**Background**

A technical college and its model flying club teach the control of aircraft that steer by turning their thrust. They need a spherical drone with eight tilting rotors for short, supervised flights in a sports hall. Their workshop has a small lathe and mill, a drill press and a soldering bench, and can order pieces from outside.

**Goals**

- A ball 160 mm in diameter with eight rotors, each tilted on its own.
- In flight, at least 10° of tilt either side of each rotor's middle position.
- Hover on 260 W at 11.1 V, and fly for 0.035 h (about two minutes) on a charge.
- A live forward picture from a flight camera of about 10 g.
- Stand on, take off from and land on a flat floor without a separate stand.
- Battery changed without tools, and a propeller with hand tools, while the ball stays closed.
- 50 drones a year, as a middle-priced product.

**Constraints**

- 592 g ready to fly.
- With the rotors in any position, it fits a storage box 300 mm each way.
- Wiring to the drives stays inside the ball, and none of it bends when a rotor tilts.
- Power can be cut by hand from outside, at least 50 mm from any blade that turns in flight.
- It takes the club's packs: three cells, 1.1 Ah, 72 x 35 x 19 mm, 92 g, with an XT60 plug.
- Indoor use, dry, 10 to 30 °C.

The designer's answer:

**What eight rotors must lift**

A first weight list exceeds the brief: about 165 g for the shell, 141 g for motors and servos, 92 g for the pack, 21 g for the legs, and some 280 g for equipment, wiring and rotor parts. That is about 700 g, or 6.9 N. I size for this weight. In the hover the thrust lines stand 33° from vertical, so each rotor gives 6.9 / (8 × cos 33°) = 1.03 N.

**Four rotors on each cap**

Eight 76 mm propellers round the equator, with 10 mm between discs, need a ring of 112 mm radius. That makes 301 mm across opposite propellers, so it enters the box only when turned by 22.5°, and propellers stand in front of camera and battery. I put four stations on each half, 45° from the polar axis, and keep the equator free. With the heads upright, neighbouring propeller axes are 120 mm apart, which leaves 44 mm between discs. Five-inch propellers, 127 mm across, would overlap.

**Turning thrust without bending a wire**

A motor on each tilting head is the simplest drive, but its three wires would run outside and flex. The motor therefore stands still under the shell, and a shaft carries its torque through the tilt axis, 32 mm above the pad.

A single cardan joint turns unevenly. Shaft, hub, fork and half the coupling have about 5.2e-9 kg m². At 25° and 41,000 rpm (4,294 rad/s) the torque swing is 4 × tan²(12.5°) × 5.2e-9 × 4,294² = 0.019 N m. The motor's peak is 0.015 N m, so the pins would hammer from flank to flank. I use two crosses, 2.8 mm either side of the tilt axis, which share the bend and cancel most of the swing.

**Pins that rock at 41,000 rpm**

Each cross is an oil-filled bronze block on hardened 2 mm pins. A fork pin carries 0.015 N m / 3.3 mm = 4.5 N on 2 × 0.8 mm, or 2.8 MPa. At 25° it rocks through 0.218 rad each way: 0.218 × 4,294 × 1 mm = 0.94 m/s at the peak, 0.6 m/s on average. Pressure times speed is 1.7 MPa m/s, against about 1.8 for this bronze. The controller therefore uses 12° in flight, and 25° only for the seconds of take-off and landing.

**A standing tube for the drive shaft**

The double joint does not hold the shaft's end in line. A ball bearing in a standing 7 mm aluminium tube does. The tube is bonded into the pad by a spigot and a 17 mm flange, and four ribs stiffen the pad beside it. The first whirl speed is estimated at 42,400 rpm with warm nylon. The margin over 41,000 is thin. The tube's seat in the pad must be stiffened until the whirl speed is 20% higher than that, about 49,000 rpm; how, and at what weight, has to be worked out.

At 45° the joint draws the shaft inward by 0.46 mm. It slides in its bearing and on the motor's shaft, with 0.8 mm of room for this and about 0.3 mm of scatter. A rubber disc between motor and hub passes the torque and allows this movement.

**Drives and their margins**

The hover takes about 0.0077 N m per rotor at 29,400 rpm, against 0.011 N m rated. Full thrust at 41,000 rpm takes 0.0077 × (41,000 / 29,400)² = 0.015 N m, which is the motor's peak, for seconds.

Thrust passes through the tilt axis, so it does not load the servo. The bent joint adds at most 0.015 × tan 25° = 0.007 N m. A 0.7 g propeller, taken as an even bar, has 3.4e-7 kg m². If the craft rolls at 500°/s, the gyroscopic moment averages 3.4e-7 × 4,294 × 8.7 = 0.013 N m, and with two blades it pulses up to twice that. Together that is at most 0.033 N m, against the servo's 0.05. A 9 g servo in each crown pocket drives the head through a pushrod, with a 12 mm horn and a 12.3 mm lever.

**Legs between the lower rotors**

At 41,000 rpm a rotor gives 1.03 × (41,000 / 29,400)² = 2.0 N. Without legs the craft could stand on the stud tips of its lower heads, upright and with their rotors stopped. Only the upper four would then lift it off, with 4 × 2.0 × cos 20° = 7.5 N against 6.7 N, less what their wake presses on the ball. That leaves too little thrust to steer with near the floor.

So it stands on four legs, and all eight rotors run from the floor up. With the upper heads at 25° and the lower ones at 12° they give 4 × 2.0 × (cos 20° + cos 33°) = 14.2 N against 6.9 N. Even if the wake took half of the upper four's 7.5 N, about 10 N would be left.

Each leg leans 42° from vertical, midway between two lower rotors. The tilt range is 45° each way, and over all of it the legs stay at least 19 mm from the discs. The feet are 140 mm below the ball's centre, which leaves 140 − 251 / 2 = 14 mm under the lowest blade. A landing at three times the weight puts 3 × 6.9 / 4 = 5.2 N on each foot, 70 mm outside the leg's root. On a section of 5 x 9 mm that is 5.4 MPa, against about 45 for PA12. Two tapping screws hold each leg from outside, so a broken one is changed with the ball closed.

**A shell in three pieces**

Moulded caps would need tools with cores for the slanted holes and the hooks, which 50 of each a year do not repay. Caps, band, legs, tray, sled, posts and yokes are printed in PA12 powder, which needs no supports. The shell is 1.5 mm thick and the pads are 2 mm. Each cap twists 9° under four lugs in the band and takes one lock screw. One hook is wide, and blocks beside the other three lugs turn it away, so the cap fits one way only.

Drive hub, drive fork and propeller hub are turned and milled in 7075 aluminium, and the spindle in 303 stainless steel. The motor's bracket is bent 0.8 mm aluminium and also carries heat away. Motors, servos, propellers, bearings, pins and radio equipment are bought.

**Current, wiring and heat**

The hover draws 260 / 11.1 = 23 A. At full thrust eight motors take 8 × 10 = 80 A for seconds, so the distribution board has two 50 A fuses side by side. Each cap has its own speed controller, with the motors soldered to it. Three plugs join cap and band, and their leads lie coiled so that the cap can be laid beside the band.

Shaft power in the hover is 8 × 0.0077 × 3,079 = 190 W, so about 70 W becomes heat inside. An impeller on each motor draws air through the windings, and a 40 mm fan in the bulge blows it out.

**Building and servicing**

Joint, shaft and tube go together on the bench and pass out through the pad from inside. Bracket and posts are then screwed together through the pad. The head goes over the spindle, followed by circlip, hub and linkage. The equipment is built on the tray and screwed into the band. The caps are plugged in, closed and locked, and the legs are screwed on from outside. Propellers come next, and the battery last.

The battery hangs under a sled that slides in at the equator and latches. The cross blocks need a drop of oil every ten flights.

**Check against the brief**

- Ball of 160 mm with eight separately tilted rotors: met. The rotor pads, the fan's bulge and the legs stand out beyond the ball.
- Tilt in flight: met, 12° each way.
- Storage box: met. The widest sweep is 257 mm, and from the feet to the highest blade it is 140 + 251 / 2 = 266 mm.
- Mass: missed. About 700 g against 592 g. A 1 mm shell would save at most 165 / 3 = 55 g of the 108 g, so the buyer is asked: may it weigh 700 g plus its stiffer tube seats?
- Hover on 260 W: to be tested. Fan, video transmitter and camera take about 5.5 W, so it needs 190 / 254.5 = 75% efficiency from battery to shaft, and more to make up for the upper rotors' wake on the ball. If the bench shows less, motor or propeller must change.
- Flight time: to be tested. 260 W for 0.035 h is 9.1 Wh of the pack's 12.2 Wh.
- Camera: met, 8 g, behind an open window.
- Standing on the floor: met by geometry. Take-off and landing: to be tested. All eight rotors should give about 14.2 N against 6.9 N, less what the upper four's wake presses on the ball.
- Battery without tools: to be tested. A fingernail has to press the latch through a gap of 1.5 mm; if it cannot, the band's edge above the latch must be cut back. Propeller with hand tools: met, by one nut and two spanner flats.
- Drive wiring inside and still: met.
- Power cut-off: met at the 12° used in flight, where the plug is about 55 mm from the nearest blade, against 50 mm. But the controller stops a stray head's rotor only beyond 25°, and at 25° outward the blade is about 46 mm away. On that side it must stop the rotor sooner.
- The club's pack and plug: met for size, with 74 mm between the sled's stops, 39 mm between the rails and an XT60 socket. Current: open. Full thrust takes 80 / 1.1 = 73C, so the club is asked what its packs are rated for.
- Indoor use at 10 to 30 °C: to be tested. The motors may reach about 80 °C by the end of a pack and need a rest between flights. The openings let water in.
- Volume of 50 a year: met without moulds; the 50 × 8 = 400 of each turned piece can be ordered from outside. Price: not costed. Pieces and hours of assembly must be priced before release.

The weakest points are the block life and the whirl margin. A bench run must settle both before free flight, and the controller must hold the rotors to 41,000 rpm.

Not yet in the model below:

- Stiffer tube seat: no release without it.
- Rotor stop at about 15° outward instead of 25°: no free flight without it.
- Weight: waits for the buyer's answer; bench runs can go on.

design.py (build123d, millimetres) builds the pieces and their assembly, and ends with product, the parts list, where each made piece names the folder of its shop programs. Its other words: bodies: what moves as one, the first standing still; joins: how the copies of a body hold; joints: a tree, each at 0 in the pose drawn; loops: pins that close a linkage; cables: drawn only; order: each copy with the way it comes from, and how far; show: about six seconds of the product at work; yearly: how many are made in a year; spec: the ratings, loads, sizes and flows of such a product; drives: what moves each axis; tools: tool points with their payload; balances: it walks, flies, swims or balances. Part 1 of 3:

FILE: design.py
"""Spherical printed drone, 160 mm, with eight rotors that tilt on double cardan joints."""
import functools
import math

from build123d import *


# ---------------------------------------------------------------- shell (about the ball's centre)
BALL_R = 80
WALL = 1.5
SEAM_Z = 28.5
LEAN = 45  # rotor axes from the polar axis
AXIS_SHIFT = 2  # they pass beside the centre, toward the equator
PAD_FACE = 86
PAD_R = 22
PAD_T = 2
PAD_BLEND = 8
PAD_EDGE = 0.6
PAD_TRIM_R = 75.5  # an upright cylinder flattens each pad's outer edge
SHAFT_HOLE = 8.2
PAD_RIB_T, PAD_RIB_Y, PAD_RIB_START, PAD_RIB_END, PAD_RIB_DEPTH = 0.9, 8.2, 4.5, 26, 9  # four ribs under each pad, beside the tube's flange, hold the tube stiffly upright
CROWN_Z = 79
POCKET_X, POCKET_Y = 25.5, -5.3
POCKET_W, POCKET_L = 12.7, 23.3  # cut-out of a 9 g micro servo
RIM_W, RIM_L, RIM_CORNER, RIM_EDGE, RIM_BLEND = 20.5, 32.5, 3, 0.2, 0.8
RIM_WALL, RIM_CORE_L = 1, 27  # the long sides of each rim are cored from inside
WINDOW_W, WINDOW_H, WINDOW_Z = 22, 21, -6
REVEAL_X, REVEAL_WALL = 73, 2
BULGE_W, BULGE_H, BULGE_CORNER, BULGE_END, BULGE_EDGE = 56, 44, 11, 104, 1
GRILLE_RADII, GRILLE_SLOT, GRILLE_BAR = (14, 19), 4, 1.6  # ring slots for the fan in the bulge's end
HATCH_W, HATCH_LOW, HATCH_PLAY = 44.4, -24.5, 0.3  # the battery slides in through the band's far side
INLET_Y, INLET_Z, INLET_SEAT_W, INLET_SEAT_TOP = 73, 15, 29, 22  # seat of the battery socket, whose mouth is outside
INLET_WALL, INLET_RECESS, INLET_SCREW_L = 2.5, 5.2, 6  # its two cap screws lie in a flat recess, with their heads clear of its shroud
LOCK_ANGLE = 11.7  # lock screws above and below the equator
LOCK_MOUTH = 10
LOCK_BOSS, TAB_R, TAB_Z = 7.5, 72.6, 16  # a tab of each cap lies behind its screw
BORE_R = 73  # the caps nest in this bore
LIP_R, LIP_T, LIP_DEPTH = 72.7, 1.4, 2.5
LUG_R, LUG_TOP, LUG_H, LUG_ARC = 70.8, 25.5, 2.5, 5  # bayonet lugs in the band
HOOK_H, HOOK_ARC, HOOK_PLAY, HOOK_RIB, TWIST = 2.2, 4, 0.15, 1.2, 9  # bayonet hooks on the caps
BUMP_ARC, BUMP_H = 2, 0.45  # a bump on each toe clicks in behind its lug
KEY_ARC, GATE_GAP = 10, 1  # one hook is this wide, and blocks beside the other three lugs turn it away: a cap fits one way only
LEAD_IN, BORE_LEAD_IN = 1.2, 0.8  # on hooks and tab, and on the band's bore
PILOT, CLEAR = 1.6, 2.4  # for 2 mm tapping screws, and clear of these and of M2
TAPPING_L, SHORT_TAPPING_L, BOSS_D, BOSS_H = 9, 6, 5, 8.5
LEG_LEAN, LEG_REACH, LEG_SEAT = 42, 140, 80.6  # four legs between the lower rotors; their feet are LEG_REACH below the centre
LEG_T, LEG_ROOT, LEG_TIP = 5, 9, 5
LEG_PLATE_L, LEG_PLATE_W, LEG_PLATE_T, LEG_SCREW_Y = 24, 9, 2.5, 9

# ---------------------------------------------------------------- rotor unit (z along the shaft from the pad, x toward the equator)
POST_Y, POST_T, POST_W = 14, 5, 5.6
FOOT_L, FOOT_H, FOOT_HOLE_X = 19.5, 3, 6.3
SPIGOT_D, SPIGOT_L, SPIGOT_HOLE = 4, 1.8, 4.2  # each post stands in the pad on two spigots, and is screwed into them from inside
PEG_D, PEG_L, PEG_HOLE = 2.4, 1.6, 2.6  # two pegs under the pad centre the motor's bracket
PIVOT_Z = 32
PIVOT_D, PIVOT_PLAY = 3, 0.1
PIVOT_L, PIVOT_SEAT, PIVOT_THREAD, PIVOT_THREAD_L, PIVOT_HEAD_D, PIVOT_HEAD_H = 4, 1.3, 2, 3.5, 5, 1.2  # shoulder screw, whose shoulder is seated in the post
REAM_STOCK = 0.02  # printed seats are drawn this much under their reamer; sintered holes come out some tenths smaller still
TILT = 45  # each way; at -TILT a head stands upright
FLIGHT_TILT, LIFT_TILT = 12, 25  # what the controller uses of it in flight, and on the upper heads for the seconds of take-off and landing
MOTOR_Z = -23.5  # mounting face
MOUNT_T, MOUNT_BEND, MOUNT_GAP, MOUNT_EDGE, MOUNT_CORNER = 0.8, 0.8, 9.3, 3, 2.5  # the motor's bracket and heat sink
MOUNT_HOLE, MOUNT_SLOT, MOUNT_WINDOW = 4, 3.2, 13.5  # clear of the shaft's clip; slots for the scatter of the bends; air windows
IMPELLER_D, IMPELLER_T, VANE_T, VANE_ROOT, VANES = 16, 0.8, 0.8, 3.8, 6  # on the bell: it draws air through the windings
DISC_D, DISC_T, DISC_GRIP = 9.5, 2, 0.15  # rubber coupling disc, 70 Shore A, on two pins of the bell and two lugs of the drive hub
DRIVE_PIN_D, DRIVE_PIN_L, DRIVE_LUG_D, LUG_WAY = 2, 5, 1.9, 3  # ISO 2342 M2 x 5; the impeller is clear of the lugs
SHAFT_D, SHAFT_CHAMFER = 7, 0.3
CORE_D, CORE_L, CORE_PLAY, CORE_PRESS = 2, 28, 0.01, 0.02  # the ground steel drive shaft inside the tube: it slides in its bearing, and is pressed into hub and fork
CORE_BOSS, CORE_SEAT, FOOT_T = 4, 4, 1  # bosses of hub and fork, the shaft's length in each, and the plate above the hub's lugs
SHAFT_FLOAT = 0.8  # the drive shaft hangs on the cardan, which pushes it inward as the head tilts: it has this much room
SOCKET_D = 1.55  # the hub swivels on the motor's shaft
TUBE_BORE, TUBE_NECK, NECK_L = 5.4, 4.3, 0.8  # the bright tube between the posts stands still, and carries the shaft's bearing on this neck
TUBE_SPIGOT, TUBE_FLANGE_D, TUBE_FLANGE_T = 8, 17, 0.8  # it is bonded in the pad's hole and under the pad
TUBE_MOUTH, FOOT_CHAMFER = 7.3, 0.4  # a countersink in the tube's foot and a chamfer on the hub's plate keep the two apart
TUBE_BEARING_D, TUBE_BEARING_W, TUBE_BOND = 5, 2.5, 0.02  # ball bearing MR52
DRILL_POINT = 0.3  # of a twist drill, in diameters
# from the tilt axis
YOKE_HALF, CHEEK_T, CHEEK_DROP = 19, 2.3, 4
YOKE_W, YOKE_TOP, BRIDGE_T, KNUCKLE_Z, KNUCKLE_GAP = 5.6, 9, 2.5, 2, 0.3
RING_D, RING_Z = 13, 6
LEVER_L, LEVER_ROOT, LEVER_TIP = 12, 7, 3
LEVER_X, LEVER_Z, LEVER_HOLE = -10, 7.2, 1.8  # M1.6 bolt of the ball link on the lever
BEARING_BORE, BEARING_D, BEARING_W, BEARING_FLANGE_D, BEARING_FLANGE_T = 3, 8, 3, 9.2, 0.6  # two flanged ball bearings MF83, one from each side of the ring
BEARING_BOND = 0.05  # their outer rings are bonded in the yoke
FLANGE_RECESS_D = 10  # the lower flange and the spindle's fork lie this wide in the ring
FLANGE_GAP = 0.3  # under the upper flange, filled by the bond: however the ring prints, the bearings butt and leave the circlip its groove
CLIP_GROOVE, CLIP_SLOT, CLIP_T = 2.8, 0.5, 0.4  # DIN 471 circlip 3 x 0.4 over the inner rings
CROSS_Z = 2.8
FORK_SLOT, FORK_DEPTH, FORK_BASE, EAR_R, EAR_ROOT = 4.5, 3.1, 0.8, 1.8, 1.5
EAR_CHAMFER = 0.8  # the tips of the two forks pass each other at full tilt
PLATE_T = 1  # two side plates, pressed on both cross pins, link the crosses
BLOCK = 4.4  # sintered bronze with graphite, oil-filled (SINT-A51), which rocks on three hardened pins
PIN_D, PIN_RUN, PIN_PRESS, PIN_LEAD_IN = 2, 0.03, 0.02, 0.15  # dowel pins, ground to m6; the block is reamed over this size, and forks and plates under it
CROSS_PIN_L, FORK_PIN_L, PIN_GAP = 7, 2.5, 0.05  # in each cross, one right through both plates, and one through each ear of the fork
HUB_PIN_D, HUB_PIN_L = 1, 4  # ISO 8750 coiled pin, sunk below the propeller's seat at both ends and kept in by its bore
SHOULDER_D, SHOULDER_H = 4.2, 0.2
SPINDLE_END, SPINDLE_PLAY, HUB_BORE = 21.7, 0.02, 2.5
HUB_NOSE_Z, HUB_NOSE_D, HUB_CONE_D = 14.6, 3.6, 5.4  # the nose stops on a step of the spindle
FLANGE_Z, FLANGE_T, FLANGE_D = 17.6, 1.2, 9.5
HUB_FLATS = 8  # a thin spanner holds the flange against the propeller's nut
STUD_D, STUD_PITCH, STUD_THREAD_Z, TIP_CHAMFER = 5, 0.8, 22.4, 0.4  # seat of a 5 mm propeller, M5
TIP_Z = 29.2
HUB_BORE_END, HUB_PIN_Z = 22.6, 20.2
PROP_D, PROP_PITCH, PROP_HUB_D, PROP_HUB_H = 76, 50, 8.6, 5  # 3 x 2 inch
NUT_FLATS, NUT_H, NUT_HEX_H, NUT_COLLAR = 8, 4.5, 3.3, 6.4  # low M5 nut with a nylon ring
BLADE = [(3.4, 3.8, 1.4), (9, 6, 1.1), (16, 8.4, 0.9), (24, 8.6, 0.8), (32, 6.6, 0.6), (PROP_D / 2, 3, 0.4)]  # radius, chord, thickness; the aerofoil is an ellipse
BLADE_STEEPEST = 38

# outrunner 1108
MOTOR_D, MOTOR_H, MOTOR_BASE_D, MOTOR_BASE_T = 15, 15.6, 13, 2.5
STATOR_D, STATOR_H, STATOR_TUBE, STATOR_SLOTS = 11, 8, 4.6, 9
MOTOR_SHAFT, MOTOR_STUD, MOTOR_SEAT, MOTOR_SEAT_H, MOTOR_SEAT_T = 1.5, 5, 7.2, 1, 2.5
MOTOR_CIRCLE, SEAT_CIRCLE = 9, 5  # four M2 in the base, two M2 in the propeller seat

# 9 g micro servo, from the underside of its ears
SERVO_L, SERVO_W, SERVO_UP, SERVO_DOWN, SERVO_NOSE = 22.8, 12.2, 6.8, 15.9, 6.1
SERVO_EARS, SERVO_EAR_T, SERVO_HOLES, SERVO_HOLE = 32.3, 2.5, 27.8, 2
SERVO_COLLAR_D, SERVO_COLLAR_H, SPLINE_D, SPLINE_H = 11.6, 4, 4.8, 3  # 21-tooth spline, drawn plain
SERVO_Z = 65.8
HORN_R, HORN_Z, HORN_T, HORN_TIP_T = 12, 14, 1.5, 2.3
LINK_BALL, LINK_BALL_H, LINK_EYE, LINK_EYE_T, LINK_SHANK, LINK_L = 3.6, 4, 5.4, 2, 3, 9  # ball link
ROD_D, ROD_PITCH, ROD_IN, ROD_THREAD = 1.6, 0.35, 4.5, 7  # pushrod, M1.6

# ---------------------------------------------------------------- equipment (about the ball's centre)
TRAY_Z, TRAY_T, TRAY_W = 3, 2, 42
ARM_W, ARM_TIP_W, RIB_H, TRAY_SCREW_R = 6, 8, 4, 64
SLED_T, SLED_DROP, SLED_NOSE = 1.5, 3, -40  # the battery hangs under a sled, which runs in two rails under the tray
RAIL_T, RAIL_IN, RAIL_END = 1.2, 19.5, 56
DOOR_HOLE_W, DOOR_HOLE_H, GUSSET_X, GUSSET_Y = 18, 16, 12, 58  # for a finger and the battery's lead
TONGUE_W, TONGUE_Y, BARB, BARB_L = 12, 52, 1.3, 7  # the sled's latch: pressed down, it frees the sled
STACK = 30.5  # flight stack pattern, M3
BOARD_Z, BOARD_T = 8, 1.6
BOARD_HALF, BOARD_FRONT, BOARD_BACK, BOARD_CORNER = 31, 29, -37, 8  # the board's places are in its own frame; its back faces the hatch
SPACER_H, GROMMET_H, GROMMET_D, GROMMET_WAIST, STACK_SCREW_L, STACK_HEAD_Z = 5, 6.5, 6, 4, 20, 5.6
FC_SIZE = 37
ESC_SIZE, ESC_HOLES, ESC_Z, ESC_POST_D = 33, 20, 47.5, 4.5  # each cap carries the speed controller of its four motors, on the 20 mm pattern
ESC_PADS = (2, 4.4, 6.8)
XT60_PITCH, XT60_L, XT60_W, XT60_H, XT60_PLUG_H = 7.2, 15.6, 8.2, 15.5, 8
XT60_FLANGE_L, XT60_FLANGE_W, XT60_FLANGE_T, XT60_SCREWS, XT60_NOSE = 27, 12, 3, 20.5, 6  # panel socket XT60E1-M
XT30_PITCH, XT30_L, XT30_W, XT30_H, XT30_PLUG_H = 5, 10.2, 5.2, 10, 6
PH_PITCH, PH_ENDS, PH_W, PH_H, PH_GRIP, PH_HOLE = 2, 3.9, 4.5, 6, 2.5, 0.75  # JST PH
MAIN_PADS, FEED_HOLE = (3.6, -32), 3  # the battery's plus; minus is mirrored
FEEDS = ((5, -24.5), (12, -25))  # plus pads of the upper and lower speed controller; minus is mirrored
HEADER_X, HEADER_YS = 26.5, (-9, -3, 3, 9)  # a 12-way socket for each cap's servos; the lower cap's is on the underside
LINK_PLUG, VIDEO_PLUG, FAN_PLUG = (12, 24.5), (-14, 24.9), (26.5, 17.5)
PACK_L, PACK_W, PACK_H, PACK_Y, PACK_PLAY = 72, 35, 19, -1.5, 2
GRIP_L, GRIP_W, GRIP_T, GRIP_CORNER = 30, 30, 1, 3
STRAP_W, STRAP_T = 15, 1
CAMERA_W, CAMERA_L, CAMERA_X, LENS_D, LENS_L = 19, 12, 56, 12, 9.5  # 19 mm micro camera
CAMERA_CHEEK = 2
MASK_W, MASK_H, MASK_T, MASK_CORNER = 38, 28, 4, 2  # black foam round the lens: a splash guard behind the window, which turns the cooling air into the caps
FAN_SIZE, FAN_T, FAN_HOLES, FAN_HOLE, FAN_SCREW_D = 40, 7, 32, 2.8, 3.5  # 40 mm fan on the bulge's end: it draws the air out
VTX_SIZE, VTX_HOLES, VTX_T, VTX_Y, VTX_BOSS_H = 28, 20, 1.2, -47, 5.5
RX_X, RX_L, RX_W = -56, 14, 20
AERIAL_D, AERIAL_HOLE, AERIAL_L, HOLDER_H = 2.6, 2.9, 30, 6
RX_AERIAL, VIDEO_AERIAL = (-60, -14.5), (21, -57)
PHASE, RIBBON, COAX, FEED, MAIN = 1.4, 1.1, 1.1, 3, 3.4  # leads: 24 AWG, flat, coaxial, 16 AWG, 14 AWG
LOOP_Z, LOOP_R, LOOP_PITCH = 29, 37, 3.5  # each cap's leads lie in a loop, long enough to lay the cap beside the band
SERVO_LOOP_DROP = 1  # the servos' leads lie this much nearer the equator, clear of the motors' leads

# ---------------------------------------------------------------- sizes that follow
SLOPE = math.sin(math.radians(LEAN))
PROP_Z = FLANGE_Z + FLANGE_T
NUT_Z = PROP_Z + PROP_HUB_H
INNER_R = BALL_R - WALL
MOUNT_W, MOUNT_L = 2 * (FOOT_HOLE_X + MOUNT_EDGE), 2 * (POST_Y + MOUNT_EDGE)
DISC_Z = MOTOR_Z + MOTOR_H + IMPELLER_T
SHAFT_FOOT, DRIVE_LUG_L = DISC_Z + DISC_T + SHAFT_FLOAT, DISC_T + SHAFT_FLOAT
FORK_FLOOR = CROSS_Z + FORK_DEPTH
FORK_TOP = FORK_FLOOR + FORK_BASE
TUBE_TOP, TUBE_FOOT = PIVOT_Z - FORK_TOP - SHAFT_FLOAT, -PAD_T - TUBE_FLANGE_T
TUBE_SEAT_Z = PIVOT_Z - FORK_FLOOR - CORE_SEAT - SHAFT_FLOAT - TUBE_BEARING_W
SOCKET_DEPTH, CORE_HOLE = PIVOT_Z - FORK_FLOOR - CORE_L - SHAFT_FOOT, CORE_D - CORE_PLAY - CORE_PRESS
BEARING_Z = FORK_TOP + SHOULDER_H
CLIP_Z = BEARING_Z + 2 * BEARING_W
RING_SEAT_Z, RING_TOP = BEARING_Z + BEARING_FLANGE_T, CLIP_Z - BEARING_FLANGE_T - FLANGE_GAP
SERVO_Y = POCKET_Y - (SERVO_L / 2 - SERVO_NOSE)
LOCK_APEX = math.sqrt(BALL_R**2 - LOCK_MOUTH**2 / 4) - LOCK_MOUTH / 2
LOCK_INSERT = LOCK_APEX - 1.1
SLED_Z, SLED_W = TRAY_Z - SLED_DROP, HATCH_W - 2 * HATCH_PLAY
BOARD_TOP = BOARD_Z + BOARD_T
GROMMET_Z = BOARD_TOP + SPACER_H
FC_Z = GROMMET_Z + (GROMMET_H - BOARD_T) / 2
INLET_SCREW_Y = INLET_Y + INLET_WALL
LUGS = [45 + 90 * k for k in range(4)]
UP = (Align.CENTER, Align.CENTER, Align.MIN)
DOWN = (Align.CENTER, Align.CENTER, Align.MAX)
PAD = Rot(0, LEAN, 0) * Pos(AXIS_SHIFT, 0, PAD_FACE)
ESC_INLET = Pos(0, ESC_SIZE / 2, -XT30_W / 2) * Rot(90, 0, 0)
FAN = Plane.YZ.offset(WALL - BULGE_END).location
INLET = Pos(0, INLET_Y, INLET_Z) * Rot(90, 0, 0)  # Z points into the ball
QUARTERS = [Rot(0, 0, 90 * k) for k in range(4)]
DIAGONALS = [Rot(0, 0, 45 + 90 * k) for k in range(4)]
LEGS = [Rot(180, 0, 0) * d * Rot(-LEG_LEAN, 0, 0) for d in DIAGONALS]  # Z runs from the ball's centre out along each leg, Y toward the equator
FOOT_HOLES = [(x, y) for x in (-FOOT_HOLE_X, FOOT_HOLE_X) for y in (-POST_Y, POST_Y)]
STACK_HOLES = [(x, y) for x in (-STACK / 2, STACK / 2) for y in (-STACK / 2, STACK / 2)]
VTX_SPOTS = [(x, y) for x in (-VTX_HOLES / 2, VTX_HOLES / 2) for y in (-VTX_HOLES / 2, VTX_HOLES / 2)]
ESC_SPOTS = [(x, y) for x in (-ESC_HOLES / 2, ESC_HOLES / 2) for y in (-ESC_HOLES / 2, ESC_HOLES / 2)]
FAN_SPOTS = [(s * FAN_HOLES / 2, s * FAN_HOLES / 2) for s in (-1, 1)]
DRIVE_PINS, DRIVE_LUGS = [(s * SEAT_CIRCLE / 2, 0) for s in (-1, 1)], [(0, s * SEAT_CIRCLE / 2) for s in (-1, 1)]
MOTOR_HOLES = [(MOTOR_CIRCLE / 2 * SLOPE * x, MOTOR_CIRCLE / 2 * SLOPE * y) for x in (-1, 1) for y in (-1, 1)]
HORN_BALL = Vector(POCKET_X, SERVO_Y - HORN_R, SERVO_Z + HORN_Z + HORN_TIP_T + LINK_BALL_H / 2)
LEVER_BALL = (PAD * Pos(LEVER_X, -YOKE_HALF - LINK_BALL_H / 2, PIVOT_Z + LEVER_Z)).position
ROD_L = round((LEVER_BALL - HORN_BALL).length - 2 * (LINK_L - ROD_IN), 1)


def lock_axis(side):
    """Z runs from the ball's centre out through the lock screw of the top (1) or bottom (-1) cap."""
    return Rot(90 - side * LOCK_ANGLE, 0, 0)


def sector(r0, r1, z0, z1, start, arc):
    """A piece of a ring about Z."""
    with BuildPart() as ring:
        with BuildSketch(Plane.XZ.rotated((0, 0, start))):
            with Locations(((r0 + r1) / 2, (z0 + z1) / 2)):
                Rectangle(r1 - r0, z1 - z0)
        revolve(axis=Axis.Z, revolution_arc=arc)
    return ring.part


def lead_in(r, z):
    """What a chamfer takes from the lower outer edge, at r and z, of something that enters the band."""
    with BuildPart() as waste:
        with BuildSketch(Plane.XZ):
            Polygon((r - LEAD_IN - 1, z - 1), (r + 1, z - 1), (r + 1, z + LEAD_IN + 1), align=None)
        revolve(axis=Axis.Z)
    return waste.part


def padded_ball(inset, pad_inset):
    """The ball with its four upper pads blended in: the cap's skin, or the room inside it."""
    with BuildPart() as ball:
        Sphere(BALL_R - inset, rotation=(0, 0, 45))
        with Locations([q * PAD * Pos(0, 0, -pad_inset) for q in QUARTERS]):
            Cylinder(PAD_R - inset, PAD_R, align=DOWN)
        roots = [e for e in ball.edges() if all(abs((e @ t).length - BALL_R + inset) < 0.01 and (e @ t).Z > SEAM_Z for t in (0, 0.3, 0.6, 1))]
        fillet(roots, PAD_BLEND + inset)
        if not inset:
            fillet([e for e in ball.edges().filter_by(GeomType.CIRCLE) if abs(e.radius - PAD_R) < 0.01], PAD_EDGE)
        with Locations((0, 0, SEAM_Z - inset)):
            Cylinder(PAD_TRIM_R - inset, BALL_R, rotation=(0, 0, 45), align=UP, mode=Mode.INTERSECT)
    return ball.part


# ================================================================ printed pieces
@functools.cache
def make_top_cap():
    skin = padded_ball(0, 0)
    ear_z = SERVO_Z + SERVO_EAR_T
    ears = [q * Pos(POCKET_X, POCKET_Y + s * SERVO_HOLES / 2, ear_z) for q in QUARTERS for s in (-1, 1)]
    pockets = [q * Pos(POCKET_X, POCKET_Y) for q in QUARTERS]
    with BuildPart() as room:  # less the pads' ribs
        add(padded_ball(WALL, PAD_T))
        with Locations([q * PAD for q in QUARTERS]):
            with GridLocations(PAD_RIB_START + PAD_RIB_END, 2 * PAD_RIB_Y, 2, 2):
                Box(PAD_RIB_END - PAD_RIB_START, PAD_RIB_T, PAD_RIB_DEPTH, align=DOWN, mode=Mode.SUBTRACT)
    with BuildPart() as rim:
        with BuildSketch(Plane.XY.offset(CROWN_Z)):
            RectangleRounded(RIM_W, RIM_L, RIM_CORNER)
        extrude(amount=-RIM_W)
        fillet(rim.edges().group_by(Axis.Z)[-1], RIM_EDGE)
    with BuildPart() as lip:  # nesting lip
        with BuildSketch(Plane.XZ.rotated((0, 0, 20))):
            Polygon((LIP_R - LIP_T, SEAM_Z - LIP_DEPTH), (LIP_R - 0.5, SEAM_Z - LIP_DEPTH), (LIP_R, SEAM_Z - LIP_DEPTH + 0.5), (LIP_R, SEAM_Z),
                    (LIP_R + 1, SEAM_Z), (LIP_R - LIP_T, SEAM_Z + 5), align=None)
        revolve(axis=Axis.Z)
    toe_z = LUG_TOP - LUG_H - HOOK_PLAY
    with BuildPart() as hooks:  # bayonet hooks: a leg that stops on the lug, and a toe under it with a bump at its tip
        for lug in LUGS:
            add(sector(LUG_R - HOOK_RIB, TAB_R, toe_z - HOOK_H, SEAM_Z + 2 * BOSS_D, lug + LUG_ARC / 2, KEY_ARC if lug == LUGS[-1] else HOOK_ARC))
            add(sector(LUG_R, TAB_R, toe_z - HOOK_H, toe_z, lug - LUG_ARC / 2 - BUMP_ARC, LUG_ARC + BUMP_ARC))
        half = LUG_R * math.radians(BUMP_ARC) / 2 - 0.1
        for lug in LUGS:
            with BuildSketch(Plane.YZ.rotated((0, 0, lug - (LUG_ARC + BUMP_ARC) / 2)).offset(LUG_R + 0.1)):
                Polygon((-half, toe_z), (half, toe_z), (half / 4, toe_z + BUMP_H), (-half / 4, toe_z + BUMP_H), align=None)
            extrude(amount=TAB_R - LUG_R - 0.2)
        add(lead_in(TAB_R, toe_z - HOOK_H), mode=Mode.SUBTRACT)
        Sphere(BALL_R - WALL / 2, mode=Mode.INTERSECT)  # each leg runs up into the wall
    with BuildPart() as tab:  # takes the lock screw
        with Locations(lock_axis(1) * Pos(0, 0, LOCK_INSERT - 4.5)):
            Cylinder(LOCK_BOSS / 2, 2 * BOSS_H, align=UP)
        add(sector(LUG_R, BALL_R, TAB_Z, SEAM_Z - 1, 270 - HOOK_ARC, 2 * HOOK_ARC))
        Cylinder(TAB_R, 2 * BALL_R, mode=Mode.INTERSECT)
        add(lead_in(TAB_R, tab.part.bounding_box().min.Z), mode=Mode.SUBTRACT)
        with Locations(lock_axis(1) * Pos(0, 0, LOCK_INSERT - 4)):
            Cylinder(3.5 / 2, 2 * BOSS_H, align=UP, mode=Mode.SUBTRACT)  # heat-set insert M2.5
            Cylinder(2.8 / 2, BOSS_H, mode=Mode.SUBTRACT)
    with BuildPart() as cap:
        add(skin)
        with Locations(pockets):
            add(rim.part)
        fillet(cap.edges(Select.NEW), RIM_BLEND)
        add(room.part, mode=Mode.SUBTRACT)
        with Locations([p * Pos(0, 0, CROWN_Z - RIM_WALL) for p in pockets]):  # the rims' cores
            with GridLocations((RIM_W + POCKET_W) / 2, 0, 2, 1):
                Box((RIM_W - POCKET_W) / 2 - 2 * RIM_WALL, RIM_CORE_L, RIM_W, align=DOWN, mode=Mode.SUBTRACT)
        with Locations(ears):  # the servos hang from these bosses
            Cylinder(BOSS_D / 2 - 0.3, CROWN_Z - ear_z - 1, align=UP)
        with Locations([p * Pos(0, 0, CROWN_Z) for p in pockets]):
            Box(POCKET_W, POCKET_L, 2 * RIM_W, mode=Mode.SUBTRACT)
        with Locations(ears):
            Cylinder(PILOT / 2, TAPPING_L - SERVO_EAR_T + 1, align=UP, mode=Mode.SUBTRACT)
        with Locations([q * PAD for q in QUARTERS]):
            Cylinder(SHAFT_HOLE / 2, 3 * PAD_T, mode=Mode.SUBTRACT)
            with Locations(*FOOT_HOLES):
                Cylinder(SPIGOT_HOLE / 2, 3 * PAD_T, mode=Mode.SUBTRACT)
            with Locations((0, -POST_Y, -PAD_T), (0, POST_Y, -PAD_T)):
                Cylinder(PEG_D / 2, PEG_L / 2, align=DOWN)
                with Locations((0, 0, -PEG_L)):
                    Cone(PEG_D / 2 - 0.4, PEG_D / 2, PEG_L / 2, align=UP)
        with Locations([Pos(x, y, ESC_Z + BOARD_T) for x, y in ESC_SPOTS]):  # pillars of the speed controller
            Cylinder(ESC_POST_D / 2, math.sqrt((BALL_R - WALL / 2) ** 2 - ESC_HOLES**2 / 2) - ESC_Z - BOARD_T, align=UP)
            Cylinder(PILOT / 2, TAPPING_L, align=UP, mode=Mode.SUBTRACT)
        add(lip.part)
        add(hooks.part)
        add(tab.part)
    return cap.part


def make_bottom_cap():
    with BuildPart() as cap:
        add(mirror(make_top_cap(), about=Plane.XY, mode=Mode.PRIVATE))
        with Locations([p * Pos(0, 0, LEG_SEAT) for p in LEGS]):  # flat seats of the legs, with bosses inside for their screws
            Box(LEG_PLATE_W, LEG_PLATE_L, LEG_SEAT - INNER_R - 0.2, align=DOWN)
            with GridLocations(0, 2 * LEG_SCREW_Y, 1, 2):
                Cylinder(BOSS_D / 2, BOSS_H, align=DOWN)
                Cylinder(PILOT / 2, BOSS_H - 1, align=DOWN, mode=Mode.SUBTRACT)
    return cap.part


def make_leg():  # Z runs from the ball's centre, Y toward the equator; the foot is cut level with the floor
    end, slope = LEG_REACH / math.cos(math.radians(LEG_LEAN)), math.tan(math.radians(LEG_LEAN))
    top, root, tip = LEG_SEAT + LEG_PLATE_T, LEG_ROOT / 2, LEG_TIP / 2
    with BuildPart() as leg:
        with Locations((0, 0, LEG_SEAT)):
            Box(LEG_PLATE_W, LEG_PLATE_L, LEG_PLATE_T, align=UP)
            with GridLocations(0, 2 * LEG_SCREW_Y, 1, 2):
                Cylinder(CLEAR / 2, LEG_PLATE_T, align=UP, mode=Mode.SUBTRACT)
        with BuildSketch(Plane.YZ):
            Polygon((-root - 1, top - 1), (root + 1, top - 1), (root + 1, top), (root, top + 2), (tip, end + slope * tip),
                    (-tip, end - slope * tip), (-root, top + 2), (-root - 1, top), align=None)
        extrude(amount=LEG_T / 2, both=True)
    return leg.part


def make_band():
    end = Plane.YZ.offset(-BULGE_END)
    with BuildPart() as skin:
        Sphere(BALL_R, rotation=(0, 0, 120))
        Box(3 * BALL_R, 3 * BALL_R, 2 * SEAM_Z, mode=Mode.INTERSECT)
    with BuildPart() as room:
        Sphere(INNER_R, rotation=(0, 0, 120))
        Box(3 * BALL_R, 3 * BALL_R, 2 * (SEAM_Z - LIP_DEPTH), mode=Mode.INTERSECT)
        Cylinder(BORE_R, 3 * SEAM_Z, rotation=(0, 0, 120))
        with Locations([Rot(a, 0, 0) * Pos(0, 0, SEAM_Z - BORE_LEAD_IN) for a in (0, 180)]):
            Cone(BORE_R, BORE_R + 2 * BORE_LEAD_IN, 2 * BORE_LEAD_IN, align=UP)
        with BuildSketch(end.offset(WALL)):
            RectangleRounded(BULGE_W - 2 * WALL, BULGE_H - 2 * WALL, BULGE_CORNER - WALL)
        extrude(amount=BULGE_END / 2)
    with BuildPart() as bulge:
        with BuildSketch(end):
            RectangleRounded(BULGE_W, BULGE_H, BULGE_CORNER)
        extrude(amount=BULGE_END / 2)
        fillet(bulge.edges().group_by(Axis.X)[0], BULGE_EDGE)
    with BuildPart() as ledge:  # carries the tray
        with BuildSketch():
            with Locations(((TRAY_SCREW_R + BALL_R) / 2, 0)):
                Rectangle(BALL_R - TRAY_SCREW_R, ARM_TIP_W)
            with Locations((TRAY_SCREW_R, 0)):
                Circle(ARM_TIP_W / 2)
        extrude(amount=-WALL)
        with BuildSketch(Plane.XZ):
            Polygon((TRAY_SCREW_R, 0), (TRAY_SCREW_R, -BOSS_H), (BALL_R, -1.5 * BOSS_H), (BALL_R, 0), align=None)
        extrude(amount=WALL / 2, both=True)
        with Locations((TRAY_SCREW_R, 0)):
            Cylinder(BOSS_D / 2, BOSS_H, align=DOWN)
            Cylinder(PILOT / 2, BOSS_H, align=DOWN, mode=Mode.SUBTRACT)
    with BuildPart() as fittings:
        for side in (1, -1):
            with Locations(lock_axis(side) * Pos(0, 0, BALL_R)):
                Cone(LOCK_BOSS / 2 - 1, LOCK_MOUTH / 2 + 2.5, 7, align=DOWN)
        Cylinder(TAB_R, 2 * BALL_R, mode=Mode.SUBTRACT)
        with Locations((BALL_R, 0, WINDOW_Z)):  # window reveal
            Box(2 * (BALL_R - REVEAL_X), WINDOW_W + 2 * REVEAL_WALL, WINDOW_H + 2 * REVEAL_WALL)
        with Locations((0, INLET_Y, TRAY_Z)):  # seat of the battery socket; the sled's latch catches behind its lower edge
            Box(INLET_SEAT_W, BALL_R - INLET_Y, INLET_SEAT_TOP - TRAY_Z, align=(Align.CENTER, Align.MIN, Align.MIN))
        with Locations([d * Pos(0, 0, TRAY_Z) for d in DIAGONALS]):
            add(ledge.part)
        for side in (1, -1):
            for lug in LUGS:  # bayonet lugs
                add(sector(LUG_R, BALL_R, *sorted((side * LUG_TOP, side * (LUG_TOP - LUG_H))), lug - LUG_ARC / 2, LUG_ARC))
            for lug in LUGS[:-1]:  # blocks that turn the wide hook away, too deep for a toe to catch under them
                add(sector(LUG_R, BALL_R, *sorted((side * LUG_TOP, side * (LUG_TOP - 2 * LUG_H))), lug + LUG_ARC / 2 + HOOK_ARC + TWIST + GATE_GAP, HOOK_ARC))
        Sphere(BALL_R - WALL / 2, rotation=(0, 0, 120), mode=Mode.INTERSECT)
    with BuildPart() as band:
        add(skin.part)
        add(bulge.part)
        add(room.part, mode=Mode.SUBTRACT)
        add(fittings.part)
        with Locations((BALL_R, 0, WINDOW_Z)):
            Box(3 * (BALL_R - REVEAL_X), WINDOW_W, WINDOW_H, mode=Mode.SUBTRACT)
        for side in (1, -1):
            with Locations(lock_axis(side) * Pos(0, 0, LOCK_APEX + 1)):
                Cone(1, LOCK_MOUTH / 2 + 1, LOCK_MOUTH / 2, align=UP, mode=Mode.SUBTRACT)
                Cylinder(2.7 / 2, 2 * BOSS_H, mode=Mode.SUBTRACT)
        with Locations((0, BALL_R, HATCH_LOW)):  # battery hatch
            Box(HATCH_W, BALL_R / 2, TRAY_Z - HATCH_LOW, align=UP, mode=Mode.SUBTRACT)
        with Locations(INLET):
            Box(XT60_L + HATCH_PLAY, XT60_W + HATCH_PLAY, BALL_R / 2, mode=Mode.SUBTRACT)
            with GridLocations(XT60_SCREWS, 0, 2, 1):
                Cylinder(2.7 / 2, BALL_R / 2, mode=Mode.SUBTRACT)
        with BuildSketch(Plane(INLET).offset(-INLET_WALL)):  # for two ISO 4762 M2.5
            SlotCenterToCenter(XT60_SCREWS, INLET_RECESS)
        extrude(amount=-BOSS_H, mode=Mode.SUBTRACT)
        with BuildSketch(end):  # the fan's grille and screws
            for r in GRILLE_RADII[::-1]:
                Circle(r)
                Circle(r - GRILLE_SLOT, mode=Mode.SUBTRACT)
            with PolarLocations(0, 2, angular_range=180):
                Rectangle(FAN_SIZE, GRILLE_BAR, mode=Mode.SUBTRACT)
            with Locations(*FAN_SPOTS):
                Circle(FAN_SCREW_D / 2 + 0.2)
        extrude(amount=WALL, mode=Mode.SUBTRACT)
        with Locations([FAN * Pos(x, -y) for x, y in FAN_SPOTS]):  # pegs in the fan's other two holes
            Cone(FAN_HOLE / 2 - 0.1, FAN_HOLE / 2 - 0.4, FAN_T / 2, align=UP)
    return band.part


def make_post():
    with BuildPart() as post:
        with BuildSketch(Plane.XZ):
            Rectangle(FOOT_L, FOOT_H, align=(Align.CENTER, Align.MIN))
            Rectangle(POST_W, PIVOT_Z, align=(Align.CENTER, Align.MIN))
            with Locations((0, PIVOT_Z)):
                Circle(POST_W / 2)  # round, since the yoke swings about this end
        extrude(amount=POST_T / 2, both=True)
        with GridLocations(2 * FOOT_HOLE_X, 0, 2, 1):
            Cylinder(SPIGOT_D / 2, SPIGOT_L, align=DOWN)
        chamfer(post.edges().group_by(Axis.Z)[0], 0.3)
        with GridLocations(2 * FOOT_HOLE_X, 0, 2, 1):
            Cylinder(PILOT / 2, 2 * FOOT_H, mode=Mode.SUBTRACT)
        with Locations(Pos(0, POST_T / 2, PIVOT_Z) * Rot(90, 0, 0)):  # seat of the pivot screw's shoulder; the hole is printed at the core size of M2, and tapped
            Cylinder(PIVOT_D / 2, PIVOT_SEAT, align=UP, mode=Mode.SUBTRACT)
            Cylinder(PILOT / 2, POST_T, align=UP, mode=Mode.SUBTRACT)
    return post.part


def make_upper_yoke():
    with BuildPart() as yoke:
        with BuildSketch(Plane.YZ):
            with Locations((0, YOKE_TOP)):
                Rectangle(2 * YOKE_HALF, YOKE_TOP + CHEEK_DROP, align=(Align.CENTER, Align.MAX))
            with Locations((0, YOKE_TOP - BRIDGE_T)):
                Rectangle(2 * POST_Y - POST_T, YOKE_HALF, align=(Align.CENTER, Align.MAX), mode=Mode.SUBTRACT)
            with Locations((0, KNUCKLE_Z)):
                Rectangle(2 * (YOKE_HALF - CHEEK_T), YOKE_HALF, align=(Align.CENTER, Align.MAX), mode=Mode.SUBTRACT)
        extrude(amount=YOKE_W / 2, both=True)
        Cylinder(POST_W / 2 + KNUCKLE_GAP, 2 * (YOKE_HALF - CHEEK_T), rotation=(90, 0, 0), mode=Mode.SUBTRACT)
        with BuildSketch(Plane.XZ.offset(YOKE_HALF)):  # lever for the pushrod
            Polygon((-YOKE_W / 2, YOKE_TOP), (-LEVER_L, YOKE_TOP), (-LEVER_L, YOKE_TOP - LEVER_TIP), (-YOKE_W / 2, YOKE_TOP - LEVER_ROOT), align=None)
            with Locations((LEVER_X, LEVER_Z)):
                Circle(LEVER_HOLE / 2, mode=Mode.SUBTRACT)
        extrude(amount=-CHEEK_T)
        with Locations((0, 0, RING_Z)):
            Cylinder(RING_D / 2, RING_TOP - RING_Z, align=UP)
            Cylinder((BEARING_D + BEARING_BOND - REAM_STOCK) / 2, RING_TOP, align=UP, mode=Mode.SUBTRACT)
            Cylinder(FLANGE_RECESS_D / 2, RING_SEAT_Z - RING_Z, align=UP, mode=Mode.SUBTRACT)
        chamfer([yoke.edges().filter_by(GeomType.CIRCLE).filter_by_position(Axis.Z, z - 0.01, z + 0.01).sort_by(SortBy.RADIUS)[0] for z in (RING_SEAT_Z, RING_TOP)], 0.2)
        Cylinder((PIVOT_D + PIVOT_PLAY - REAM_STOCK) / 2, 2 * YOKE_HALF, rotation=(90, 0, 0), mode=Mode.SUBTRACT)
    return yoke.part


def make_lower_yoke():
    upper = make_upper_yoke()
    with BuildPart() as yoke:
        add(mirror(upper, about=Plane.XZ, mode=Mode.PRIVATE))
    return yoke.part


def make_tray():  # its underside is z = 0
    cheek_y, lens_z = CAMERA_W / 2 + CAMERA_CHEEK / 2, WINDOW_Z - TRAY_Z
    groove_x, groove_top, groove_low = HATCH_W / 2, SLED_T - SLED_DROP + HATCH_PLAY, -SLED_DROP - HATCH_PLAY
    rail_x, rail_low = groove_x + RAIL_T, groove_low - RAIL_T
    with BuildPart() as rail:
        with BuildSketch(Plane.XZ.offset(-RAIL_END)):
            Polygon((RAIL_IN, rail_low), (rail_x, rail_low), (rail_x, 0), (RAIL_IN, 0), align=None)
        extrude(amount=RAIL_END - SLED_NOSE + TRAY_T)
        with BuildSketch(Plane.XZ.offset(-RAIL_END)):  # the groove's end stops the sled
            Polygon((0, groove_low), (groove_x, groove_low), (groove_x, groove_top), (0, groove_top), align=None)
        extrude(amount=RAIL_END - SLED_NOSE, mode=Mode.SUBTRACT)
    with BuildPart() as tray:
        with BuildSketch():
            RectangleRounded(2 * rail_x, TRAY_W, 1)
            with Locations([d * Pos(TRAY_SCREW_R * 0.7, 0) for d in DIAGONALS]):
                SlotCenterToCenter(TRAY_SCREW_R * 0.6, ARM_W)
            with Locations((rail_x - 1, -cheek_y - 1), (rail_x - 1, cheek_y + 1)):  # camera rails
                Rectangle(CAMERA_X + 5 - rail_x, CAMERA_CHEEK + 2, align=(Align.MIN, Align.CENTER))
            with Locations((RX_X + RX_L, 0)):  # receiver shelf, open under the lower cap's servo socket
                RectangleRounded(3 * RX_L + 2, 2 * RX_W - 4, 3)
            with Locations((-rail_x, 0)):
                RectangleRounded(RX_W + 4, STACK - 1, 1, align=(Align.MAX, Align.CENTER), mode=Mode.SUBTRACT)
            with Locations((0, VTX_Y)):  # video transmitter's shelf
                RectangleRounded(VTX_HOLES + BOSS_D + 1, VTX_HOLES + BOSS_D + 1, BOSS_D / 2)
                RectangleRounded(VTX_HOLES - BOSS_D - 0.5, VTX_HOLES - BOSS_D - 0.5, 1, mode=Mode.SUBTRACT)
            with Locations((0, SLED_NOSE)):
                Rectangle(2 * rail_x, TRAY_T + 1, align=(Align.CENTER, Align.MAX))
            with Locations(VIDEO_AERIAL):
                Rectangle(VIDEO_AERIAL[0] - VTX_HOLES / 2, BOSS_D - 1, align=(Align.MAX, Align.CENTER))
            RectangleRounded(STACK - 9, STACK + 2, 2, mode=Mode.SUBTRACT)
            RectangleRounded(STACK + 4, STACK - 9, 2, mode=Mode.SUBTRACT)
            with Locations([d * Pos(TRAY_SCREW_R, 0) for d in DIAGONALS]):
                Circle(CLEAR / 2, mode=Mode.SUBTRACT)
        extrude(amount=TRAY_T)
        add(rail.part)
        add(mirror(rail.part, about=Plane.YZ, mode=Mode.PRIVATE))
        with Locations([d * Pos(STACK * SLOPE, 0) for d in DIAGONALS]):  # ribs from the stack's feet along the arms
            Box(TRAY_SCREW_R - STACK * SLOPE - BOSS_D, WALL, RIB_H, align=(Align.MIN, Align.CENTER, Align.MIN))
        with Locations(*STACK_HOLES):  # the stack's screws go in from below
            Cylinder(4.2, BOARD_Z - TRAY_Z, align=UP)
            Cylinder(3.1, STACK_HEAD_Z - TRAY_Z, align=UP, mode=Mode.SUBTRACT)
            Cylinder(3.3 / 2, BOARD_Z, align=UP, mode=Mode.SUBTRACT)
        with Locations([Pos(x, VTX_Y + y) for x, y in VTX_SPOTS]):
            Cylinder(BOSS_D / 2, VTX_BOSS_H, align=UP)
            Cylinder(PILOT / 2, VTX_BOSS_H, align=UP, mode=Mode.SUBTRACT)
        for y in (-cheek_y, cheek_y):
            with BuildSketch(Plane.XZ.offset(y)):
                with Locations((CAMERA_X, lens_z / 2)):
                    Rectangle(8, -lens_z)
                with Locations((CAMERA_X, lens_z)):
                    Circle(4)
                    Circle(CLEAR / 2, mode=Mode.SUBTRACT)
            extrude(amount=CAMERA_CHEEK / 2, both=True)
        with Locations(RX_AERIAL, VIDEO_AERIAL):  # holders of the upright aerials
            Cylinder(BOSS_D / 2, HOLDER_H, align=UP)
            Cylinder(AERIAL_HOLE / 2, HOLDER_H, align=UP, mode=Mode.SUBTRACT)
        with Locations((RX_X, 0, 0)):  # holder of the level aerial
            Box(BOSS_D + 1, BOSS_D, HOLDER_H, align=DOWN)
            with Locations((0, 0, -HOLDER_H / 2)):
                Cylinder(AERIAL_HOLE / 2, BOSS_D, rotation=(90, 0, 0), mode=Mode.SUBTRACT)
    return tray.part

def make_battery_sled():  # about the ball's centre; its end is the hatch's door
    top, catch_y, door_low = SLED_Z + SLED_T, INLET_Y - 0.2, HATCH_LOW + HATCH_PLAY
    with BuildPart() as door:
        with Locations((0, BALL_R, door_low)):
            Box(SLED_W, BALL_R / 2, TRAY_Z - HATCH_PLAY - door_low, align=UP)
        Sphere(INNER_R, mode=Mode.SUBTRACT)
        with Locations((0, BALL_R, TRAY_Z)):
            Box(DOOR_HOLE_W, BALL_R / 2, DOOR_HOLE_H, align=DOWN, mode=Mode.SUBTRACT)
    with BuildPart() as plate:
        with BuildSketch(Plane.XY.offset(SLED_Z)) as outline:
            with Locations((0, SLED_NOSE)):
                Rectangle(SLED_W, BALL_R - SLED_NOSE, align=(Align.CENTER, Align.MIN))
            chamfer(outline.vertices().group_by(Axis.Y)[0], LEAD_IN)
        extrude(amount=SLED_T)
        chamfer(plate.edges().filter_by(Axis.X).group_by(Axis.Y)[0], 0.4)
        with BuildSketch(Plane.XY.offset(SLED_Z)):
            with Locations((0, PACK_Y)):
                with GridLocations(PACK_W + STRAP_T, 0, 2, 1):
                    Rectangle(STRAP_T + 0.8, STRAP_W + 1)
                with GridLocations(0, (PACK_L + GRIP_L) / 2, 1, 2):
                    RectangleRounded(GRIP_W, (PACK_L - GRIP_L) / 2 - 3, 3)
            with Locations((0, TONGUE_Y - 3)):
                RectangleRounded(GRIP_W, TONGUE_W - 2, 3, align=(Align.CENTER, Align.MAX))
            with Locations((0, TONGUE_Y)):  # frees the latch's tongue
                with GridLocations((DOOR_HOLE_W + TONGUE_W) / 2, 0, 2, 1):
                    Rectangle((DOOR_HOLE_W - TONGUE_W) / 2, BALL_R, align=(Align.CENTER, Align.MIN))
        extrude(amount=SLED_T, mode=Mode.SUBTRACT)
    with BuildPart() as sled:
        add(door.part)
        add(plate.part)
        for x in (-GUSSET_X, GUSSET_X):
            with BuildSketch(Plane.YZ.offset(x)):
                Polygon((GUSSET_Y, SLED_Z), (BALL_R, door_low), (BALL_R, SLED_Z), align=None)
            extrude(amount=RAIL_T / 2, both=True)
        Sphere(BALL_R, mode=Mode.INTERSECT)
        with BuildSketch(Plane.YZ):  # barb
            Polygon((catch_y - BARB_L, top), (catch_y, top), (catch_y, TRAY_Z + BARB), (catch_y - 1, TRAY_Z + BARB), align=None)
        extrude(amount=TONGUE_W / 2, both=True)
        with Locations((0, PACK_Y, SLED_Z)):  # stops at both ends of the battery
            with GridLocations(2 * GUSSET_X, PACK_L + PACK_PLAY + RAIL_T, 2, 2):
                Box(BOSS_H, RAIL_T, BOSS_D, align=DOWN)
    return sled.part


def make_impeller():  # its plate lies on the bell's seat, at z = 0, and its vanes on the bell between the air windows
    with BuildPart() as impeller:
        with BuildSketch():
            with PolarLocations(VANE_ROOT, VANES):
                Rectangle(IMPELLER_D / 2 - VANE_ROOT - 0.1, VANE_T, align=(Align.MIN, Align.CENTER))
        extrude(amount=-MOTOR_SEAT_H)
        with BuildSketch():
            Circle(IMPELLER_D / 2)
            with Locations(*DRIVE_PINS):
                Circle(DRIVE_PIN_D / 2 + 0.05, mode=Mode.SUBTRACT)
            with Locations(*DRIVE_LUGS):
                Circle(LUG_WAY / 2, mode=Mode.SUBTRACT)
            Rectangle(MOTOR_SHAFT + 0.1, SEAT_CIRCLE, mode=Mode.SUBTRACT)
        extrude(amount=IMPELLER_T)
    return impeller.part


# ================================================================ turned and milled pieces (forks, spindle and propeller hub from the tilt axis)
def fork_waste(plane):
    """What is milled off a shaft's end to leave two round ears. The plane's normal is the pin's axis, its Y points out of the shaft."""
    with BuildPart() as waste:
        with BuildSketch(plane):
            with Locations((0, -FORK_DEPTH)):
                Rectangle(2 * SHAFT_D, 2 * FORK_DEPTH, align=(Align.CENTER, Align.MIN))
            Rectangle(2 * EAR_R, FORK_DEPTH, align=(Align.CENTER, Align.MAX), mode=Mode.SUBTRACT)
            Circle(EAR_R, mode=Mode.SUBTRACT)
        extrude(amount=SHAFT_D, both=True)
        roots = [e for e in waste.edges().filter_by(GeomType.LINE) if (p := plane.to_local_coords(e.center())).Y < 0.1 - FORK_DEPTH and abs(abs(p.X) - EAR_R) < 0.01]
        fillet(roots, EAR_ROOT)
        with BuildSketch(plane):
            with Locations((0, -FORK_DEPTH)):
                Rectangle(2 * SHAFT_D, 2 * FORK_DEPTH, align=(Align.CENTER, Align.MIN))
        extrude(amount=FORK_SLOT / 2, both=True)
        with BuildSketch(plane):
            Polygon((SHAFT_D / 2, EAR_R - EAR_CHAMFER), (SHAFT_D / 2, EAR_R + EAR_CHAMFER), (SHAFT_D / 2 - 2 * EAR_CHAMFER, EAR_R + EAR_CHAMFER), align=None)
        revolve(axis=Axis.Z)
    return waste.part


BOSS_R, BOSS_CHAMFER = CORE_BOSS / 2, 0.2
DRIVE_HUB_TOP, FORK_NOSE = SOCKET_DEPTH + CORE_SEAT, -FORK_FLOOR - CORE_SEAT
DRIVE_HUB_PROFILE = [(BOSS_R - BOSS_CHAMFER, DRIVE_HUB_TOP), (BOSS_R, DRIVE_HUB_TOP - BOSS_CHAMFER), (BOSS_R, FOOT_T),
                     (SHAFT_D / 2 - FOOT_CHAMFER, FOOT_T), (SHAFT_D / 2, FOOT_T - FOOT_CHAMFER)]
DRIVE_FORK_PROFILE = [(BOSS_R - BOSS_CHAMFER, FORK_NOSE), (BOSS_R, FORK_NOSE + BOSS_CHAMFER), (BOSS_R, -FORK_TOP), (SHAFT_D / 2, -FORK_TOP)]
TUBE_PROFILE = [(SHAFT_D / 2, TUBE_TOP), (SHAFT_D / 2, 0), (TUBE_SPIGOT / 2 - SHAFT_CHAMFER, 0), (TUBE_SPIGOT / 2, -SHAFT_CHAMFER), (TUBE_SPIGOT / 2, -PAD_T),
                (TUBE_FLANGE_D / 2, -PAD_T), (TUBE_FLANGE_D / 2, TUBE_FOOT)]
TUBE_SEAT_R = (TUBE_BEARING_D + TUBE_BOND) / 2
TUBE_SEAT_PROFILE = [(TUBE_SEAT_R + BOSS_CHAMFER, TUBE_TOP), (TUBE_SEAT_R, TUBE_TOP - BOSS_CHAMFER), (TUBE_SEAT_R, TUBE_SEAT_Z), (TUBE_NECK / 2, TUBE_SEAT_Z)]


def make_shaft_tube():  # from the pad
    with BuildPart() as tube:
        with BuildSketch(Plane.XZ):
            Polygon(*[*TUBE_SEAT_PROFILE[::-1], *TUBE_PROFILE, (TUBE_NECK / 2, TUBE_FOOT)][::-1], align=None)
        revolve(axis=Axis.Z)
        with Locations((0, 0, TUBE_SEAT_Z - NECK_L)):  # drilled out under the neck
            Cone(TUBE_BORE / 2, TUBE_NECK / 2, DRILL_POINT * (TUBE_BORE - TUBE_NECK), align=DOWN, mode=Mode.SUBTRACT)
            with Locations((0, 0, -DRILL_POINT * (TUBE_BORE - TUBE_NECK))):
                Cylinder(TUBE_BORE / 2, PIVOT_Z, align=DOWN, mode=Mode.SUBTRACT)
        with Locations((0, 0, TUBE_FOOT)):
            Cone(TUBE_MOUTH / 2, TUBE_BORE / 2, (TUBE_MOUTH - TUBE_BORE) / 2, align=UP, mode=Mode.SUBTRACT)
    return tube.part


def make_drive_hub():  # from the foot of its two lugs, which stand in the rubber disc
    with BuildPart() as hub:
        with BuildSketch(Plane.XZ):
            Polygon(*[(0, DRIVE_HUB_TOP), *DRIVE_HUB_PROFILE, (SHAFT_D / 2, 0), (0, 0)][::-1], align=None)
        revolve(axis=Axis.Z)
        with BuildSketch():
            with Locations(*DRIVE_LUGS):
                Circle(DRIVE_LUG_D / 2)
        extrude(amount=-DRIVE_LUG_L)
        Cylinder(SOCKET_D / 2, SOCKET_DEPTH, align=UP, mode=Mode.SUBTRACT)
        Cone(SOCKET_D / 2 + SHAFT_CHAMFER, SOCKET_D / 2, 2 * DRILL_POINT * SHAFT_CHAMFER, align=UP, mode=Mode.SUBTRACT)
        with Locations((0, 0, DRIVE_HUB_TOP)):
            Cylinder(CORE_HOLE / 2, CORE_SEAT, align=DOWN, mode=Mode.SUBTRACT)
            Cone(CORE_HOLE / 2, CORE_HOLE / 2 + PIN_LEAD_IN, PIN_LEAD_IN, align=DOWN, mode=Mode.SUBTRACT)
    return hub.part


def make_drive_fork():
    waste = fork_waste(Plane(origin=(0, 0, -CROSS_Z), x_dir=(0, 1, 0), z_dir=(1, 0, 0)))
    with BuildPart() as fork:
        with BuildSketch(Plane.XZ):
            Polygon((0, FORK_NOSE), *DRIVE_FORK_PROFILE, (SHAFT_D / 2, 0), (0, 0), align=None)
        revolve(axis=Axis.Z)
        add(waste, mode=Mode.SUBTRACT)
        with Locations((0, 0, FORK_NOSE)):
            Cylinder(CORE_HOLE / 2, CORE_SEAT, align=UP, mode=Mode.SUBTRACT)
            Cone(CORE_HOLE / 2 + PIN_LEAD_IN, CORE_HOLE / 2, PIN_LEAD_IN, align=UP, mode=Mode.SUBTRACT)
        with Locations((0, 0, -CROSS_Z)):
            Cylinder((PIN_D - PIN_PRESS) / 2, 2 * SHAFT_D, rotation=(0, 90, 0), mode=Mode.SUBTRACT)
    return fork.part


def make_link_plate():
    with BuildPart() as plate:
        with BuildSketch():
            SlotCenterToCenter(2 * CROSS_Z, 2 * EAR_R, rotation=90)
            with GridLocations(0, 2 * CROSS_Z, 1, 2):
                Circle((PIN_D - PIN_PRESS) / 2, mode=Mode.SUBTRACT)
        extrude(amount=PLATE_T)
    return plate.part


def make_cross_block():
    with BuildPart() as block:
        Box(BLOCK, 2 * EAR_R, BLOCK)
        Cylinder((PIN_D + PIN_RUN) / 2, BLOCK, mode=Mode.SUBTRACT)
        Cylinder((PIN_D + PIN_RUN) / 2, BLOCK, rotation=(0, 90, 0), mode=Mode.SUBTRACT)
        chamfer(block.edges().filter_by(GeomType.CIRCLE), PIN_LEAD_IN)
    return block.part


SHANK_R, STEM_R = (BEARING_BORE - SPINDLE_PLAY) / 2, (HUB_BORE - SPINDLE_PLAY) / 2
SPINDLE_PROFILE = [(STEM_R - 0.3, SPINDLE_END), (STEM_R, SPINDLE_END - 0.3), (STEM_R, HUB_NOSE_Z), (SHANK_R, HUB_NOSE_Z), (SHANK_R, BEARING_Z), (SHOULDER_D / 2, BEARING_Z),
                   (SHOULDER_D / 2, FORK_TOP), (SHAFT_D / 2 - 0.3, FORK_TOP), (SHAFT_D / 2, FORK_TOP - 0.3)]
HUB_PROFILE = [(STUD_D / 2 - TIP_CHAMFER, TIP_Z), (STUD_D / 2, TIP_Z - TIP_CHAMFER), (STUD_D / 2, PROP_Z), (FLANGE_D / 2, PROP_Z),
               (FLANGE_D / 2, FLANGE_Z), (HUB_CONE_D / 2, FLANGE_Z), (HUB_NOSE_D / 2, HUB_NOSE_Z)]


def make_spindle():
    waste = fork_waste(Plane(origin=(0, 0, CROSS_Z), x_dir=(0, -1, 0), z_dir=(1, 0, 0)))
    with BuildPart() as spindle:
        with BuildSketch(Plane.XZ):
            Polygon(*[(0, SPINDLE_END), *SPINDLE_PROFILE, (SHAFT_D / 2, 0), (0, 0)][::-1], align=None)
            with Locations((CLIP_GROOVE / 2, CLIP_Z)):
                Rectangle(BEARING_BORE, CLIP_SLOT, align=Align.MIN, mode=Mode.SUBTRACT)
        revolve(axis=Axis.Z)
        add(waste, mode=Mode.SUBTRACT)
        with Locations((0, 0, CROSS_Z)):
            Cylinder((PIN_D - PIN_PRESS) / 2, 2 * SHAFT_D, rotation=(0, 90, 0), mode=Mode.SUBTRACT)
        with Locations((0, 0, HUB_PIN_Z)):
            Cylinder(HUB_PIN_D / 2, 2 * SHAFT_D, rotation=(0, 90, 0), mode=Mode.SUBTRACT)
    return spindle.part


def make_propeller_hub():
    with BuildPart() as hub:
        with BuildSketch(Plane.XZ):
            Polygon(*[(0, TIP_Z), *HUB_PROFILE, (0, HUB_NOSE_Z)][::-1], align=None)
        revolve(axis=Axis.Z)
        Box(HUB_FLATS, 2 * FLANGE_D, 2 * TIP_Z, align=UP, mode=Mode.INTERSECT)
        with Locations((0, 0, HUB_BORE_END)):
            Cylinder(HUB_BORE / 2, TIP_Z, align=DOWN, mode=Mode.SUBTRACT)
        with Locations((0, 0, HUB_PIN_Z)):
            Cylinder(HUB_PIN_D / 2, 2 * STUD_D, rotation=(0, 90, 0), mode=Mode.SUBTRACT)
    return hub.part


def make_pushrod():
    with BuildPart() as rod:
        Cylinder(ROD_D / 2, ROD_L, align=UP)
    return rod.part


# ================================================================ cut from sheet, and the board
BOARD_OUTLINE = [(s * x, y) for s in (1, -1) for x, y in [(BOARD_HALF - BOARD_CORNER, BOARD_BACK), (BOARD_HALF, BOARD_BACK + BOARD_CORNER),
                                                          (BOARD_HALF, BOARD_FRONT - BOARD_CORNER), (BOARD_HALF - BOARD_CORNER, BOARD_FRONT)][::s]]
PH_SOCKETS = [(12, -HEADER_X, 0, 90), (12, HEADER_X, 0, 90), (4, *LINK_PLUG, 0), (2, *VIDEO_PLUG, 0), (2, *FAN_PLUG, 90)]  # ways, place, angle: upper and lower servos, I2C, video, fan


def make_motor_mount():
    outer, flange_z = MOUNT_GAP + MOUNT_T, -PAD_T - MOUNT_T
    with BuildPart() as mount:
        with BuildSketch(Plane.YZ) as hat:
            Polygon((0, MOTOR_Z - MOUNT_T), (outer, MOTOR_Z - MOUNT_T), (outer, flange_z), (MOUNT_L / 2, flange_z), (MOUNT_L / 2, -PAD_T), (MOUNT_GAP, -PAD_T),
                    (MOUNT_GAP, MOTOR_Z), (0, MOTOR_Z), align=None)
            inside, outside = (hat.vertices().group_by(Axis.X)[k].sort_by(Axis.Y) for k in (1, 2))
            fillet([inside[0], outside[1]], MOUNT_BEND)
            inside, outside = (hat.vertices().filter_by_position(Axis.X, x - 0.01, x + 0.01).sort_by(Axis.Y) for x in (MOUNT_GAP, outer))
            fillet([inside[-1], outside[0]], MOUNT_BEND + MOUNT_T)
            mirror(about=Plane.YZ)
        extrude(amount=MOUNT_W / 2, both=True)
        ends = mount.edges().filter_by(Axis.Z).group_by(Axis.Y)
        fillet(ends[0] + ends[-1], MOUNT_CORNER)
        with Locations((0, 0, (MOTOR_Z + flange_z) / 2)):
            Cylinder(MOUNT_WINDOW / 2, MOUNT_L, rotation=(90, 0, 0), mode=Mode.SUBTRACT)
        with BuildSketch():
            Circle(MOUNT_HOLE / 2)
            with Locations(*MOTOR_HOLES):
                Circle(CLEAR / 2)
            with Locations(*FOOT_HOLES):
                SlotOverall(MOUNT_SLOT, CLEAR, rotation=90)
            with Locations((0, -POST_Y), (0, POST_Y)):
                SlotOverall(MOUNT_SLOT, PEG_HOLE, rotation=90)
        extrude(amount=2 * MOTOR_Z, mode=Mode.SUBTRACT)
    return mount.part


def make_coupling_disc():
    with BuildPart() as disc:
        with BuildSketch():
            Circle(DISC_D / 2)
            Circle(MOTOR_SHAFT / 2, mode=Mode.SUBTRACT)
            with Locations(*DRIVE_PINS, *DRIVE_LUGS):
                Circle((DRIVE_PIN_D - DISC_GRIP) / 2, mode=Mode.SUBTRACT)
        extrude(amount=DISC_T)
    return disc.part


def make_lens_mask():
    with BuildPart() as mask:
        with BuildSketch():
            RectangleRounded(MASK_W, MASK_H, MASK_CORNER)
            Circle(LENS_D / 2, mode=Mode.SUBTRACT)
        extrude(amount=MASK_T)
    return mask.part


def make_battery_pad():
    with BuildPart() as pad:
        with BuildSketch():
            RectangleRounded(GRIP_L, GRIP_W, GRIP_CORNER)
        extrude(amount=GRIP_T)
    return pad.part
